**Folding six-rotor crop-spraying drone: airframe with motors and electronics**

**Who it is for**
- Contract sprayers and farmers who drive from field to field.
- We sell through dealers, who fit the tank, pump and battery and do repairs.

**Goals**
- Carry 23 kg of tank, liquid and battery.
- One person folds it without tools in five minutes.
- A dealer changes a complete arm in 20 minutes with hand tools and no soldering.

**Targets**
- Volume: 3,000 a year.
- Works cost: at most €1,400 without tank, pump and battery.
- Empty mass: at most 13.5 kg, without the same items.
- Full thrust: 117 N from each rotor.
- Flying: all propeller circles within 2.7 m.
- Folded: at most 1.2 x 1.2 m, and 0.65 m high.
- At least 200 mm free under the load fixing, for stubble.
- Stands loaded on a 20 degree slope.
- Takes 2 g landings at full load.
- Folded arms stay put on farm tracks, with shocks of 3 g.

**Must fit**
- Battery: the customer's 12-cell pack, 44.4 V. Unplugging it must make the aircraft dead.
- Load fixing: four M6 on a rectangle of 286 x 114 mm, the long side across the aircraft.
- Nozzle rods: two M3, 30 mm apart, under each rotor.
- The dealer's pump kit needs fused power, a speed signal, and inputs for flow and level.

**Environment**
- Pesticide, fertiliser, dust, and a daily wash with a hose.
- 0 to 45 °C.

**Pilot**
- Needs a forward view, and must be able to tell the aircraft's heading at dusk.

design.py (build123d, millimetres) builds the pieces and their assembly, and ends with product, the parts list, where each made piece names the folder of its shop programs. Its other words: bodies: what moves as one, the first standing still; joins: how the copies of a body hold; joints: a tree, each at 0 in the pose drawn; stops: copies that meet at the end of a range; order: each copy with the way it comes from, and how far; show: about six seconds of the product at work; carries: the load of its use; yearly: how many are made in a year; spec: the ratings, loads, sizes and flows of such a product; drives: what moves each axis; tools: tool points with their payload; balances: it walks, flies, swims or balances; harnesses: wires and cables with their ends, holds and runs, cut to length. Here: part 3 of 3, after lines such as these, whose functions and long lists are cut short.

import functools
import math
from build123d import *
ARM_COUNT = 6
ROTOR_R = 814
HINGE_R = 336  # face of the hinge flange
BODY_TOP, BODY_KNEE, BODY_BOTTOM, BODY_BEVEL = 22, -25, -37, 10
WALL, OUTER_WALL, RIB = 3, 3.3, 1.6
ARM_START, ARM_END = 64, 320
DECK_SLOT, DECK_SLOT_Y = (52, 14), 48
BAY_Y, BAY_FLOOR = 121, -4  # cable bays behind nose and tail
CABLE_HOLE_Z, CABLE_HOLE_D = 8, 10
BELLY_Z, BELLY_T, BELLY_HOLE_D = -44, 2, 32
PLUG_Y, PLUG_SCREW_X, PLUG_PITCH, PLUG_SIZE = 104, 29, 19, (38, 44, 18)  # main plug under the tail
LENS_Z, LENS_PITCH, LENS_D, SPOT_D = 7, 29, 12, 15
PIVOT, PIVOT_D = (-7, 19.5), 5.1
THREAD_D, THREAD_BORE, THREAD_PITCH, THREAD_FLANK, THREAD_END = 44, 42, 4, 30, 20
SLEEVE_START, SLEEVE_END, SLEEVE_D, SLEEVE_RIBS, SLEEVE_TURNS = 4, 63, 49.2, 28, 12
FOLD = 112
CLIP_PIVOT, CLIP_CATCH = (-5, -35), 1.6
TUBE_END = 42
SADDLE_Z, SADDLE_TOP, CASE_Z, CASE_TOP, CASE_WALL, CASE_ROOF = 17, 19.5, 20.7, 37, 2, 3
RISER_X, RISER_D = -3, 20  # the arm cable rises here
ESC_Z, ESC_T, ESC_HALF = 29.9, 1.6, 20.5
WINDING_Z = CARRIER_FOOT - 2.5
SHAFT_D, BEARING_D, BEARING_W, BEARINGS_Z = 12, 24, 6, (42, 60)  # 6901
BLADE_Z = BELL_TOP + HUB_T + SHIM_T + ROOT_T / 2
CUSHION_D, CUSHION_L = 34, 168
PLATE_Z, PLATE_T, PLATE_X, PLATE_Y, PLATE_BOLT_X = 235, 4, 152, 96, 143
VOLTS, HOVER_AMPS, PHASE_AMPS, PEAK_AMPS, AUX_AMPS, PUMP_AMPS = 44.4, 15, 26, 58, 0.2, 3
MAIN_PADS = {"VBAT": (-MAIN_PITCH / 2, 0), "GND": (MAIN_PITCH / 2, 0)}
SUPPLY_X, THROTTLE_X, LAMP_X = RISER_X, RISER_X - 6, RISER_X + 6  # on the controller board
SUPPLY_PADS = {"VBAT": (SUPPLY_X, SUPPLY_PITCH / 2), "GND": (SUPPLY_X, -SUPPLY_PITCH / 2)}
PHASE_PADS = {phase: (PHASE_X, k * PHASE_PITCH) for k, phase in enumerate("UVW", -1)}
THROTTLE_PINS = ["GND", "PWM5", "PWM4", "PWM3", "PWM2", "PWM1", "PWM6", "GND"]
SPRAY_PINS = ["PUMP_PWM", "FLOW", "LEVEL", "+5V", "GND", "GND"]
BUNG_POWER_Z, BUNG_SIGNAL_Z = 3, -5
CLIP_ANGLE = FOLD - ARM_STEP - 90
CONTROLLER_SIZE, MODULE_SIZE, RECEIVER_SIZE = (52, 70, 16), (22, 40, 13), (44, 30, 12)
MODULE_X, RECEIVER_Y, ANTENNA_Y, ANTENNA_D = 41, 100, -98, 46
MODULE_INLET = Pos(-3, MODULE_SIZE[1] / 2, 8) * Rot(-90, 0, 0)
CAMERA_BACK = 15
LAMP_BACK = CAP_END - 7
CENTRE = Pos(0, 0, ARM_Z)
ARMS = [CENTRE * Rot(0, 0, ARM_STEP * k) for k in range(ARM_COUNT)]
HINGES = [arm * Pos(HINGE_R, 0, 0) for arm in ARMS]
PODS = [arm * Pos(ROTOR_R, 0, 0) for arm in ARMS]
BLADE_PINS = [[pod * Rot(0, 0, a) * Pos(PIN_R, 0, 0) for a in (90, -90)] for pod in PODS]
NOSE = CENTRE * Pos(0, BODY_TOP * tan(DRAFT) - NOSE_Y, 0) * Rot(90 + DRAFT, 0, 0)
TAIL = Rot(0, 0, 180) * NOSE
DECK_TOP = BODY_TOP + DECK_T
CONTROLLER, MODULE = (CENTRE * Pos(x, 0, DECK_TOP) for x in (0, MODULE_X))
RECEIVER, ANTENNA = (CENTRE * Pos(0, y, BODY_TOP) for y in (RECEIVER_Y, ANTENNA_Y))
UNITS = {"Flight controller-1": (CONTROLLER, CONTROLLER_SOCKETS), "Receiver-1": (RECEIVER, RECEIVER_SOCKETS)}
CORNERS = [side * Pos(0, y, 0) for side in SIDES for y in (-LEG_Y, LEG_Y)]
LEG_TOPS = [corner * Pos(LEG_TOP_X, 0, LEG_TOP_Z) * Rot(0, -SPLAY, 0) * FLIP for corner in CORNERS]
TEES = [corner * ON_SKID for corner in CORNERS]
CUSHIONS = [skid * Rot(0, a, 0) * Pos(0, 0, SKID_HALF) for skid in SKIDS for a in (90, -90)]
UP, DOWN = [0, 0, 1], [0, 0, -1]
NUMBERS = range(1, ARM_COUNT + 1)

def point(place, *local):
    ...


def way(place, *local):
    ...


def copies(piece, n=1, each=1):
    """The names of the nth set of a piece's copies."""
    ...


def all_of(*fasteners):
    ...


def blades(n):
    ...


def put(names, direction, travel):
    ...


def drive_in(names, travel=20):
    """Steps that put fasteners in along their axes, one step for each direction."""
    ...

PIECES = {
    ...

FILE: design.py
    "Status lamp": {"bought": "RGB LED status lamp 5 V 0.3 W, potted", "material": "PC", "finish": "white plastic", "grams": 4},
    "Camera": {"bought": "FPV camera with two LED spot lamps, 12 V 2 W", "finish": "#3a3c3e plastic", "grams": 32},
    "Flight controller": {"bought": "agricultural flight controller with gyros, accelerometers and barometer, 5 V 2 W", "finish": "dark grey paint", "grams": 85},
    "Power module": {"bought": "power module 12S to 5 V 3 A and 12 V 1 A", "finish": "black plastic", "grams": 30},
    "Receiver": {"bought": "2.4 GHz control and video receiver, 12 V 2 W", "finish": "black plastic", "grams": 20},
    "Satellite antenna": {"bought": "GNSS antenna and compass module, 5 V 0.4 W", "finish": "white plastic", "grams": 30},
    "Main plug": {"bought": "QS10 anti-spark battery connector for AWG6, 180 A, 380 A for seconds", "material": "PA6", "finish": "#e0b020 plastic", "grams": 48},
    "Belly grommet": {"bought": "membrane grommet for a 32 mm hole, 2 mm panel", "material": "rubber EPDM", "finish": "black rubber", "grams": 4},
    "Nose grommet": {"bought": "push-in membrane grommet for a 10 mm hole, 3 mm panel", "material": "rubber EPDM", "finish": "black rubber", "grams": 0.7},
    "Battery strap": {"bought": "hook-and-loop webbing strap 35 x 700", "material": "fabric", "finish": "black fabric", "grams": 16},
    "Insert": {"bought": "INSERT M3x5"},
    # Screws in aluminium or steel threads carry a dry threadlocking patch, and all nuts are lock nuts
    **{name: {"bought": size, "finish": "stainless steel", "material": "stainless steel 304"} for size, names in {
        "ISO7380 M3x6": ["Board screw"], "ISO7380 M3x8": ["Canopy screw", "Deck screw", "Root screw", "Motor screw"], "ISO7380 M3x10": ["Case screw"],
        "ISO7380 M3x25": ["Hub screw"], "ISO7380 M4x8": ["Blade screw"], "ISO7380 M5x55": ["Pivot bolt"], "ISO7380 M6x20": ["Plate bolt"],
        "ISO4762 M3x12": ["Tee screw"], "ISO4762 M3x14": ["Clamp screw"], "ISO4762 M3x16": ["Leg screw"], "ISO4762 M3x30": ["Skid bolt"], "ISO4762 M4x40": ["Clip bolt"],
        "TAPPING 2.9x13": ["Belly screw", "Plug screw", "Panel screw", "Mount screw"], "TAPPING 3.5x16": ["Socket screw"],
        "ISO10511 M3": ["Leg nut", "Tee nut", "Skid nut"], "ISO10511 M4": ["Clip nut"], "ISO7040 M5": ["Pivot nut"], "ISO7040 M6": ["Plate nut"]}.items() for name in names},
}
BLADE_SWING = 96  # until the root meets the spacer
CLIP_SWING = (-8, 183)  # from the hinge's socket round to the sleeve
MAKE_WAY = 80  # how far the next arm must be folded before this one can pass


def arm_bodies(n):
    one = ["Hinge knuckle", "Carbon tube", "Controller case", "Case gasket", "Pod saddle", "Pod clamp", "Controller board", "Thermal pad",
           "Phase seal", "Riser seal", "Lamp cap", "Arm lamp", "Stator carrier", "Stator", "Stator pin"]
    arm = {**dict.fromkeys(one, 1), "Bearing outer ring": 2, "Tube rivet": 2, "Bus capacitor": 4, "Motor screw": 4, "Board screw": 3, "Case screw": 4, "Clamp screw": 4}
    rotor = {"Magnet ring": 1, "Motor bell": 1, "Motor shaft": 1, "Bearing inner ring": 2, "Shaft shim": 1, "Circlip": 1,
             "Hub plate": 2, "Hub spacer": 1, "Hub screw": 4, "Blade pin": 2, "Blade screw": 2, "Blade shim": 4, "Disc spring": 2}
    return {f"arm {n}": [c for piece, each in arm.items() for c in copies(piece, n, each)],
            f"rotor {n}": [c for piece, each in rotor.items() for c in copies(piece, n, each)],
            f"sleeve {n}": [f"Lock sleeve-{n}", f"Sleeve ring-{n}"], f"clip {n}": [f"Arm clip-{n}"],
            **{f"blade {n}{ab}": [name, bush] for ab, name, bush in zip("ab", blades(n), copies("Blade bush", n, 2))}}


def arm_joints(n):
    hinge, pod, following, undone = HINGES[n - 1], PODS[n - 1], n % ARM_COUNT + 1, 360 * SLEEVE_TURNS
    return [
        {"name": f"fold {n}", "type": "hinge", "on": "frame", "moves": f"arm {n}", "at": point(hinge, *PIVOT, 0), "axis": UP, "range": [0, FOLD],
         "after": {f"lock {n}": undone, f"lock {following}": undone, f"fold {following}": MAKE_WAY}},
        {"name": f"lock {n}", "type": "screw", "pitch": THREAD_PITCH, "on": f"arm {n}", "moves": f"sleeve {n}", "at": point(hinge, 0, 0, 0),
         "axis": way(hinge, 1, 0, 0), "range": [0, undone], "comes_out": True},
        {"name": f"clip {n}", "type": "hinge", "on": "frame", "moves": f"clip {n}", "at": point(hinge, *CLIP_PIVOT, 0), "axis": UP,
         "range": CLIP_SWING, "holds_by": [f"Arm clip-{n}", f"Clip mount-{n}"]},
        {"name": f"rotor {n}", "type": "hinge", "on": f"arm {n}", "moves": f"rotor {n}", "at": point(pod, 0, 0, BEARINGS_Z[1]), "axis": UP},
        *[{"name": f"blade {n}{ab}", "type": "hinge", "on": f"rotor {n}", "moves": f"blade {n}{ab}", "at": point(pin, 0, 0, BLADE_Z), "axis": UP,
           "range": [-BLADE_SWING, BLADE_SWING], "holds_by": [shim, name]}
          for ab, pin, name, shim in zip("ab", BLADE_PINS[n - 1], blades(n), copies("Blade shim", n, 4))]]


def arm_joins(n):
    # Tube and stator are bonded with epoxy, the knuckle after a plasma treatment; lamp and cap sit in silicone, which peels for service.
    # The thermal pad only clings by its tacky face, and the bearings' inner rings are a j5 push fit
    pairs = [("Root collar", "Inner arm", "press"), ("Carbon tube", "Hinge knuckle", "glue"), ("Pod clamp", "Carbon tube", "clamp"),
             ("Lamp cap", "Carbon tube", "glue"), ("Arm lamp", "Lamp cap", "glue"), ("Thermal pad", "Controller board", "glue"),
             ("Stator", "Stator carrier", "glue"), ("Magnet ring", "Motor bell", "press"), ("Motor shaft", "Motor bell", "press"),
             ("Phase seal", "Controller case", "press"), ("Riser seal", "Pod saddle", "press"), ("Arm bung", "Inner arm", "press"),
             ("Stator pin", "Stator carrier", "press")]
    return [*[[f"{a}-{n}", f"{b}-{n}", how] for a, b, how in pairs], ["Body-1", f"Socket liner-{n}", "overmould"],
            *[[name, bush, "overmould"] for name, bush in zip(blades(n), copies("Blade bush", n, 2))],
            *[[c, f"Controller board-{n}", "solder"] for c in copies("Bus capacitor", n, 4)],
            *[[c, f"Carbon tube-{n}", "stake"] for c in copies("Tube rivet", n, 2)],
            *[[c, f"{seat}-{n}", "press"] for piece, seat in (("Pivot bush", "Hinge root"), ("Bearing outer ring", "Stator carrier"), ("Bearing inner ring", "Motor shaft"))
              for c in copies(piece, n, 2)]]


def gear_steps():
    steps = []
    for n, top in enumerate(LEG_TOPS, 1):
        down = way(top, 0, 0, 1)
        steps += [put(f"Leg socket-{n}", DOWN, 30), *drive_in(copies("Socket screw", n, 4)), put(f"Leg-{n}", down, 60), put(f"Tank bracket-{n}", down, 280),
                  *drive_in(copies("Leg pin", n, 2), 30)]
    for side in (1, 2):
        steps.append(put(f"Skid-{side}", DOWN, 30))
        for n in (2 * side - 1, 2 * side):
            steps += [put(half, way(TEES[n - 1], 0, 0, s), 30) for half, s in zip(copies("Tee half", n, 2), (1, -1))]
    return [*steps, *drive_in(all_of("Skid bolt"), 35), *drive_in(all_of("Skid nut", "Leg nut", "Tee nut"), 10), *drive_in(all_of("Leg screw", "Tee screw")),
            *[put(f"Skid cushion-{n}", way(at, 0, 0, 1), CUSHION_L + 5) for n, at in enumerate(CUSHIONS, 1)]]


def pod_steps(n):
    lower, upper = ([a, b] for a, b in zip(copies("Bearing outer ring", n, 2), copies("Bearing inner ring", n, 2)))
    return [
        {"group": f"bell {n}", "steps": [{"put": [f"Motor bell-{n}"]}, put(f"Motor shaft-{n}", UP, 45), put(f"Magnet ring-{n}", DOWN, 40)]},
        {"group": f"case {n}", "steps": [{"put": [f"Controller case-{n}"]}, put(f"Phase seal-{n}", UP, 10)]},
        {"group": f"saddle {n}", "steps": [{"put": [f"Pod saddle-{n}"]}, put(f"Riser seal-{n}", UP, 10)]},
        {"group": f"controller {n}", "steps": [{"put": [f"Controller board-{n}"]}, put(copies("Bus capacitor", n, 4), DOWN, 15), put(f"Thermal pad-{n}", UP, 10)]},
        {"group": f"pod {n}", "steps": [
            {"put": [f"Stator carrier-{n}"]}, put(upper, UP, 20), *drive_in([f"Stator pin-{n}"], 35), put(f"Stator-{n}", UP, 35),
            # The carrier's foot is screwed to the press's nest. A tube comes up through the empty lower seat and backs the upper inner ring.
            put(f"@bell {n}", UP, 40),
            # A flat sleeve presses both rings of the lower bearing at once, while an anvil backs the shaft's spigot.
            put(lower, DOWN, 20), put(f"Shaft shim-{n}", DOWN, 15), put(f"Circlip-{n}", DOWN, 15),
            put(f"@case {n}", DOWN, 20), *drive_in(copies("Motor screw", n, 4), 30),
            put(f"@controller {n}", DOWN, 20), *drive_in(copies("Board screw", n, 3)), put(f"Case gasket-{n}", DOWN, 20),
            put(f"@saddle {n}", DOWN, 20), *drive_in(copies("Case screw", n, 4), 30)]}]

def arm_steps(n):
    """A whole arm is built and wired on the bench. It goes into the body plugs first, and comes out again after four screws."""
    hinge = HINGES[n - 1]
    out, inward, aside = way(hinge, 1, 0, 0), way(hinge, -1, 0, 0), way(hinge, 0, -1, 0)
    return [
        *pod_steps(n),
        {"group": f"tube {n}", "steps": [{"put": [f"Hinge knuckle-{n}"]}, put(f"Carbon tube-{n}", out, 80), *drive_in(copies("Tube rivet", n, 2))]},
        {"group": f"sleeve {n}", "steps": [{"put": [f"Lock sleeve-{n}"]}, put(f"Sleeve ring-{n}", out, 10)]},
        {"group": f"lamp {n}", "steps": [{"put": [f"Lamp cap-{n}"]}, put(f"Arm lamp-{n}", inward, 25)]},
        {"group": f"arm {n}", "steps": [
            {"put": [f"Hinge root-{n}"]}, *drive_in(copies("Pivot bush", n, 2)), put(f"@tube {n}", way(hinge, 0, 1, 0), 60),
            *drive_in([f"Pivot bolt-{n}", f"Pivot nut-{n}"], 65),
            {"put": [f"@sleeve {n}"], "lead": THREAD_PITCH, "at": point(hinge, 0, 0, 0),
             "path": [way(hinge, SLEEVE_TURNS * THREAD_PITCH, 0, 0), way(hinge, ROTOR_R + TUBE_END - HINGE_R, 0, 0)]},
            put(f"@pod {n}", UP, 40), put(f"Pod clamp-{n}", DOWN, 30), *drive_in(copies("Clamp screw", n, 4), 40), put(f"@lamp {n}", out, 20),
            put(f"Inner arm-{n}", inward, 60), *drive_in(copies("Hinge screw", n, 8)), put(f"Root collar-{n}", inward, 110), put(f"Arm bung-{n}", inward, 15),
            put(f"Clip mount-{n}", aside, 20), *drive_in(copies("Mount screw", n, 2)),
            put(f"Arm clip-{n}", aside, 20), *drive_in([f"Clip bolt-{n}", f"Clip nut-{n}"], 45)]},
        put(f"@arm {n}", out, 100), *drive_in(copies("Root screw", n, 4), 30)]


def propeller_steps(n):
    (seat, cover), shims = copies("Hub plate", n, 2), copies("Blade shim", n, 4)
    moulded = [{"group": f"blade {n}{ab}", "steps": [{"put": [bush]}, put(name, UP, 15)]} for ab, name, bush in zip("ab", blades(n), copies("Blade bush", n, 2))]
    return [*moulded, {"group": f"propeller {n}", "steps": [
        {"put": [seat]}, put(copies("Blade pin", n, 2), DOWN, 20), put(shims[:2], UP, 20), put(f"Hub spacer-{n}", UP, 20), put([f"@blade {n}{ab}" for ab in "ab"], UP, 30),
        put(shims[2:], UP, 20), put(copies("Disc spring", n, 2), UP, 20), put(cover, UP, 20), *drive_in(copies("Blade screw", n, 2))]},
        put(f"@propeller {n}", UP, 30), *drive_in(copies("Hub screw", n, 4), 25)]


FORWARD, BACKWARD = way(NOSE, 0, 0, 1), way(NOSE, 0, 0, -1)
ORDER = [
    {"put": ["Body-1"]}, *[put(f"Socket liner-{n}", way(arm, 1, 0, 0), 100) for n, arm in enumerate(ARMS, 1)], *drive_in(all_of("Insert")), *gear_steps(),
    {"group": "power board", "steps": [{"put": ["Power board-1"]}, put("Spray socket-1", DOWN, 15)]}, put("@power board", DOWN, 30),
    {"group": "belly", "steps": [{"put": ["Belly cover-1"]}, put("Belly grommet-1", DOWN, 15), put("Belly gasket-1", UP, 15)]},
    put("@belly", DOWN, 30), *drive_in(all_of("Belly screw")), put("Socket cap-1", DOWN, 15),
    put("Main plug-1", DOWN, 20), put("Plug bracket-1", DOWN, 20), *drive_in(all_of("Plug screw")),
    *[step for n in NUMBERS for step in arm_steps(n)],
    put("Deck-1", UP, 20), *drive_in(all_of("Deck screw")), put(["Flight controller-1", "Power module-1", "Receiver-1", "Satellite antenna-1"], UP, 20),
    put("Nose grommet-1", FORWARD, 15),
    {"group": "nose", "steps": [{"put": ["Camera panel-1"]}, put("Camera-1", BACKWARD, 40)]}, put("@nose", FORWARD, 20), *drive_in(all_of("Panel screw"), 30),
    put("Status lamp-1", way(TAIL, 0, 0, 1), 20), put("Canopy gasket-1", UP, 30), put("Canopy-1", UP, 40), *drive_in(all_of("Canopy screw")),
    *[put(f"Plate nut-{n}", way(corner, -1, 0, 0), 20) for n, corner in enumerate(CORNERS, 1)],
    put("Battery plate-1", DOWN, 30), *drive_in(all_of("Plate bolt")), {"put": ["Battery strap-1"], "in_place": "threaded"},
    *[step for n in NUMBERS for step in propeller_steps(n)]]


def spun(turns):
    return {f"rotor {n}": 360 * turns * (-1) ** n for n in NUMBERS}


def every(joint, value):
    return {joint.format(n): value for n in NUMBERS}


SHOW = [{"move": spun(1), "seconds": 1}, {"move": spun(6), "seconds": 2.5, "steady": True},
        {"move": {**every("blade {}a", 90), **every("blade {}b", -90), **every("lock {}", 360 * SLEEVE_TURNS), **every("clip {}", CLIP_ANGLE + 180)},
         "seconds": 1.2},
        {"move": every("fold {}", FOLD), "seconds": 1.8}]

COLOURS = {"VBAT": "red", "GND": "black", "U": "blue", "V": "yellow", "W": "orange"}
SEAL_Z = SADDLE_TOP - 1


def socket_end(unit, name):
    place, sockets = UNITS[unit]
    mouth, pins = sockets[name]
    return {"on": unit, "by": f"JST GH {pins}", "keyed": "label",
            "at": point(place * mouth, 0, 0, 0), "out": way(place * mouth, 0, 0, 1), "row": way(place * mouth, 1, 0, 0)}


def lead_end(unit, place, at, out, **more):
    return {"on": unit, "by": "lead", "at": point(place, *at), "out": way(place, *out), **more}


def board_end(board, ref, **more):
    return {"board": board, "ref": ref, **more}


def lead(name, after, a, b, run, wires, holds=None, **cover):
    """A harness from a to b, pin for pin; wires: (net, size and colour, amps)."""
    return {"name": name, "after": after, "ends": {"a": a, "b": b}, "holds": holds or {}, "runs": [{"via": ["a", *run, "b"], **cover}],
            "wires": [[net, f"a.{k}", f"b.{k}", *rest] for k, (net, *rest) in enumerate(wires, 1)]}


def fine(amps, *nets):
    """Signal wires, with red and black for a supply of so many amperes."""
    colours = iter(["white", "yellow", "green", "blue", "orange", "grey"])
    return [(net, "AWG26 silicone " + ("black" if net == "GND" else "red" if net[0] == "+" else next(colours)), amps if net == "GND" or net[0] == "+" else 0.02)
            for net in nets]


def arm_harnesses(n):
    """The arm cable and the lamp's lead are soldered to the loose board. Their bare ends pass the seals; braid and plugs go on afterwards."""
    arm, pod, board = ARMS[n - 1], PODS[n - 1], f"Controller board-{n}"
    along, drop = way(arm, 1, 0, 0), ESC_Z + ESC_T - SEAL_Z - 1

    def under(ref):
        return board_end(board, ref, out=DOWN, after=board)

    def in_well(ref):
        return board_end("Power board-1", ref, after=f"@arm {n}", fitted_in_place=True)

    def in_seal(x, y=0):
        return {"by": f"Riser seal-{n}", "at": point(pod, x, y, SEAL_Z), "along": UP}

    def in_bung(z):
        return {"by": f"Arm bung-{n}", "after": f"Arm bung-{n}", "at": point(arm, ARM_START, 0, z), "along": along}

    return [
        # The stator's leads come 60 long, so that they are threaded in sight; they are trimmed after soldering.
        *[lead(f"Motor lead {3 * (n - 1) + k}", f"@controller {n}", board_end(board, f"J{4 + k}", out=UP), lead_end(f"Stator-{n}", pod, (*at, WINDING_Z), DOWN), [8],
               [(phase, f"AWG12 silicone {COLOURS[phase]}", PHASE_AMPS)]) for k, (phase, at) in enumerate(PHASE_PADS.items(), 1)],
        {"name": f"Arm cable {n}", "after": f"@pod {n}",
         "ends": {"outlet": in_well(f"J1{n}"), "signal": in_well(f"J2{n}"), "VBAT": under("J1"), "GND": under("J2"), "throttle": under("J3")},
         "holds": {"power bung": in_bung(BUNG_POWER_Z), "signal bung": in_bung(BUNG_SIGNAL_Z),
                   "root": {"at": point(arm, ARM_START + 40, 0, 0), "along": along}, "pod": {"at": point(pod, RISER_X - 30, 0, -2), "along": along},
                   # A bead of silicone, which peels for service, goes in through the hinge's socket before the inner arm does.
                   "hinge": {"by": "glue", "on": f"Hinge root-{n}", "at": point(arm, HINGE_R - 12, 0, -7), "along": along},
                   "throttle seal": in_seal(THROTTLE_X), **{f"{net} seal": in_seal(*at) for net, at in SUPPLY_PADS.items()}},
         # The slack for the fold lies in the carbon tube.
         "runs": [["outlet", 47, "power bung", 42, "root"], ["signal", 32, "signal bung", 42, "root"], {"via": ["root", 221, "hinge", 498, "pod"], "cover": "braid"},
                  ["pod", 37, "throttle seal", drop, "throttle"], *[["pod", 43, f"{net} seal", drop, net] for net in SUPPLY_PADS]],
         "wires": [["VBAT", "outlet.2", "VBAT.1", "AWG12 silicone red", HOVER_AMPS], ["GND", "outlet.1", "GND.1", "AWG12 silicone black", HOVER_AMPS],
                   [f"PWM{n}>PWM", "signal.1", "throttle.1", "AWG26 silicone white", 0.02], ["GND>RETURN", "signal.2", "throttle.2", "AWG26 silicone black", 0.02]]},
        lead(f"Lamp lead {n}", f"@pod {n}", under("J4"),
             lead_end(f"Arm lamp-{n}", pod, (LAMP_BACK, 0, 0), (-1, 0, 0), by="JST GH 2", row=way(pod, 0, 1, 0), fitted_in_place=True),
             [drop, "seal", 98, point(pod, 8, 7, -8), point(pod, 22, -10, -2), point(pod, 28, 6, 9)], fine(0.04, "+12V", "LAMP"), {"seal": in_seal(LAMP_X)})]


def on_deck(x, y, heading):
    return {"by": "tape", "on": "Deck-1", "at": point(CENTRE, x, y, DECK_TOP + 1.6), "along": [0, heading, 0]}


HARNESSES = [
    *[harness for n in NUMBERS for harness in arm_harnesses(n)],
    *[lead(f"Battery lead {net}", "Main plug-1", board_end("Power board-1", f"J{k}", out=DOWN, after="Power board-1"),
           lead_end("Main plug-1", CENTRE, (math.copysign(PLUG_PITCH / 2, x), PLUG_Y - PLUG_SIZE[1] / 2, BODY_BOTTOM - PLUG_SIZE[2] / 2), (0, -1, 0), by="solder"),
           [9, "grommet", 110, point(CENTRE, x, 24, BELLY_Z - 18)], [(net, f"AWG6 silicone {COLOURS[net]}", ARM_COUNT * HOVER_AMPS + AUX_AMPS)],
           {"grommet": {"by": "Belly grommet-1", "at": point(CENTRE, x, y, BELLY_Z + BELLY_T / 2), "along": DOWN}})
      for k, (net, (x, y)) in enumerate(MAIN_PADS.items(), 5)],
    # The three leads that rise through the deck are plugged on the power board before the deck goes on.
    lead("Module supply", "Power module-1", board_end("Power board-1", "J3", after="@power board"),
         lead_end("Power module-1", MODULE * MODULE_INLET, (0, 0, 0), UP, by="XT30", row=[1, 0, 0]),
         [75, point(CENTRE, 14, DECK_SLOT_Y, DECK_TOP)], [("GND", "AWG20 silicone black", AUX_AMPS), ("AUX", "AWG20 silicone red", AUX_AMPS)]),
    lead("Throttle lead", "Flight controller-1", board_end("Power board-1", "J2", after="@power board"), socket_end("Flight controller-1", "throttle"),
         [70], fine(0.06, *THROTTLE_PINS)),
    lead("Spray lead", "Flight controller-1", board_end("Power board-1", "J7", after="@power board"), socket_end("Flight controller-1", "spray"),
         [70], fine(0.06, *SPRAY_PINS)),
    lead("Controller supply", "Power module-1", lead_end("Power module-1", MODULE, (-5, -MODULE_SIZE[1] / 2, 8), (0, -1, 0)),
         socket_end("Flight controller-1", "supply"), [52], fine(0.6, "+5V", "SENSE", "GND"), cover="twisted"),
    lead("Receiver supply", "Receiver-1", lead_end("Power module-1", MODULE, (7, MODULE_SIZE[1] / 2, 5), (0, 1, 0)),
         socket_end("Receiver-1", "supply"), [85, point(CENTRE, 44, 56, DECK_TOP + 3)], fine(0.35, "+12V", "GND"), cover="twisted"),
    lead("Radio lead", "Receiver-1", socket_end("Receiver-1", "control"), socket_end("Flight controller-1", "radio"),
         [50], fine(0.02, "SBUS", "TX>RX", "RX>TX", "GND"), cover="twisted"),
    lead("Antenna lead", "Satellite antenna-1", lead_end("Satellite antenna-1", ANTENNA, (0, ANTENNA_D / 2, 6), (0, 1, 0)),
         socket_end("Flight controller-1", "antenna"), [45], fine(0.08, "+5V", "CAN_H", "CAN_L", "GND"), cover="twisted"),
    lead("Camera lead", "@nose", lead_end("Camera-1", NOSE, (0, LENS_Z, CAMERA_BACK), DOWN), {**socket_end("Receiver-1", "camera"), "fitted_in_place": True},
         [16, "grommet", 115, point(CENTRE, -24, -BAY_Y - 2, DECK_TOP + 2), "front", 92, "back", 55], fine(0.17, "+12V", "VIDEO", "SPOTS", "GND"),
         {"grommet": {"by": "Nose grommet-1", "at": point(NOSE, 0, CABLE_HOLE_Z, -OUTER_WALL / 2), "along": BACKWARD},
          "front": on_deck(-36, -52, 1), "back": on_deck(-36, 36, 1)}, cover="twisted"),
    lead("Status lead", "Status lamp-1", lead_end("Status lamp-1", TAIL, (0, CABLE_HOLE_Z, 0), DOWN), socket_end("Flight controller-1", "lamp"),
         [105, point(CENTRE, -22, BAY_Y + 4, DECK_TOP + 2), "tape", 29], fine(0.06, "+5V", "RED", "GREEN", "BLUE", "GND"), {"tape": on_deck(-24, 64, -1)})]

# Rails, and what hangs on them
#   44.4 V: the user's 12S pack -> Main plug -> Battery lead -> Power board; 90 A in a hover at 35 kg, 340 A for seconds.
#     The pack brings its own protection; the rotors' supply has no fuse, since one that blew would drop the aircraft.
#     Each of six XT60 outlets -> Arm cable -> Controller board (15 A, 56 A for seconds) -> Motor leads -> Stator (26 A, 58 A for seconds).
#     The motors have no brake or encoder: the controller reads their back EMF. Its own 12 V feeds the gates and, by the Lamp lead, the Arm lamp.
#     2 A fuse -> Module supply -> Power module; 5 A fuse -> Spray socket, for the spray kit's pump with its built-in controller.
#   5 V, 3 A: Power module -> Flight controller -> Satellite antenna, Status lamp and the spray kit's sensors.
#   12 V, 1 A: Power module -> Receiver -> Camera.
#   Throttle: Flight controller -> Throttle lead -> Power board -> Arm cable. Stop: disarming by radio ends the pulses; the Main plug isolates.
#   Spraying: Flight controller -> Spray lead -> Power board -> Spray socket; pulses start and meter the pump, flow and level come back.

product = {
    "name": "Folding six-rotor spraying drone",
    "yearly": 3000,
    "pieces": PIECES,
    "bodies": {"frame": ["Body-1"], **{name: members for n in NUMBERS for name, members in arm_bodies(n).items()}},
    # The inserts are melted in, the four avionics units sit on foam tape, and the strap closes by hook and loop
    "joins": [*[entry for n in NUMBERS for entry in arm_joins(n)], *[[c, "Body-1", "press"] for c in all_of("Insert")],
              *[[f"{piece}-{n}", f"Leg-{n}", "clamp"] for piece in ("Leg socket", "Tank bracket") for n in range(1, 5)],
              *[[c, f"Leg-{n}", "press"] for n in range(1, 5) for c in copies("Leg pin", n, 2)],
              *[[half, f"Leg-{n}", "clamp"] for n in range(1, 5) for half in copies("Tee half", n, 2)],
              *[[c, f"Skid-{n}", "press"] for n in (1, 2) for c in copies("Skid cushion", n, 2)],
              ["Flight controller-1", "Deck-1", "glue"], ["Power module-1", "Deck-1", "glue"], ["Receiver-1", "Body-1", "glue"],
              ["Satellite antenna-1", "Body-1", "glue"], ["Status lamp-1", "Body-1", "glue"], ["Camera-1", "Camera panel-1", "glue"],
              ["Spray socket-1", "Power board-1", "solder"], ["Socket cap-1", "Spray socket-1", "press"], ["Battery strap-1", "Battery plate-1", "tie"]],
    "joints": [joint for n in NUMBERS for joint in arm_joints(n)],
    "stops": [{"joint": f"fold {n}", "at": 0, "between": [f"Hinge knuckle-{n}", f"Hinge root-{n}"]} for n in NUMBERS],
    # Direct drive: 100 rpm a volt is 0.095 N m an ampere, so 26 A of phase current gives the rated torque and 58 A the peak; 3900 rpm at most.
    "drives": [{"joint": f"rotor {n}", "by": [f"Stator-{n}", f"Magnet ring-{n}"], "rated": 2.5, "peak": 5.5, "speed": 23400} for n in NUMBERS],
    # The payload is the tank with its battery; the four M6 brackets carry it, and so does the plate
    "tools": [{"on": "Battery plate-1", "at": [0, 0, PLATE_Z], "payload_kg": 23}],
    "carries": [{"on": copies("Tank bracket", 1, 4), "newtons": 230}, {"on": ["Battery plate-1"], "newtons": 230}],
    "balances": True,  # it flies
    "harnesses": HARNESSES,
    "order": ORDER,
    "show": SHOW,
    "spec": {"grams": 12100, "volts": VOLTS, "loads": [{"on": "Stator carrier-1", "newtons": 117, "way": UP}]},  # one rotor at full thrust
}
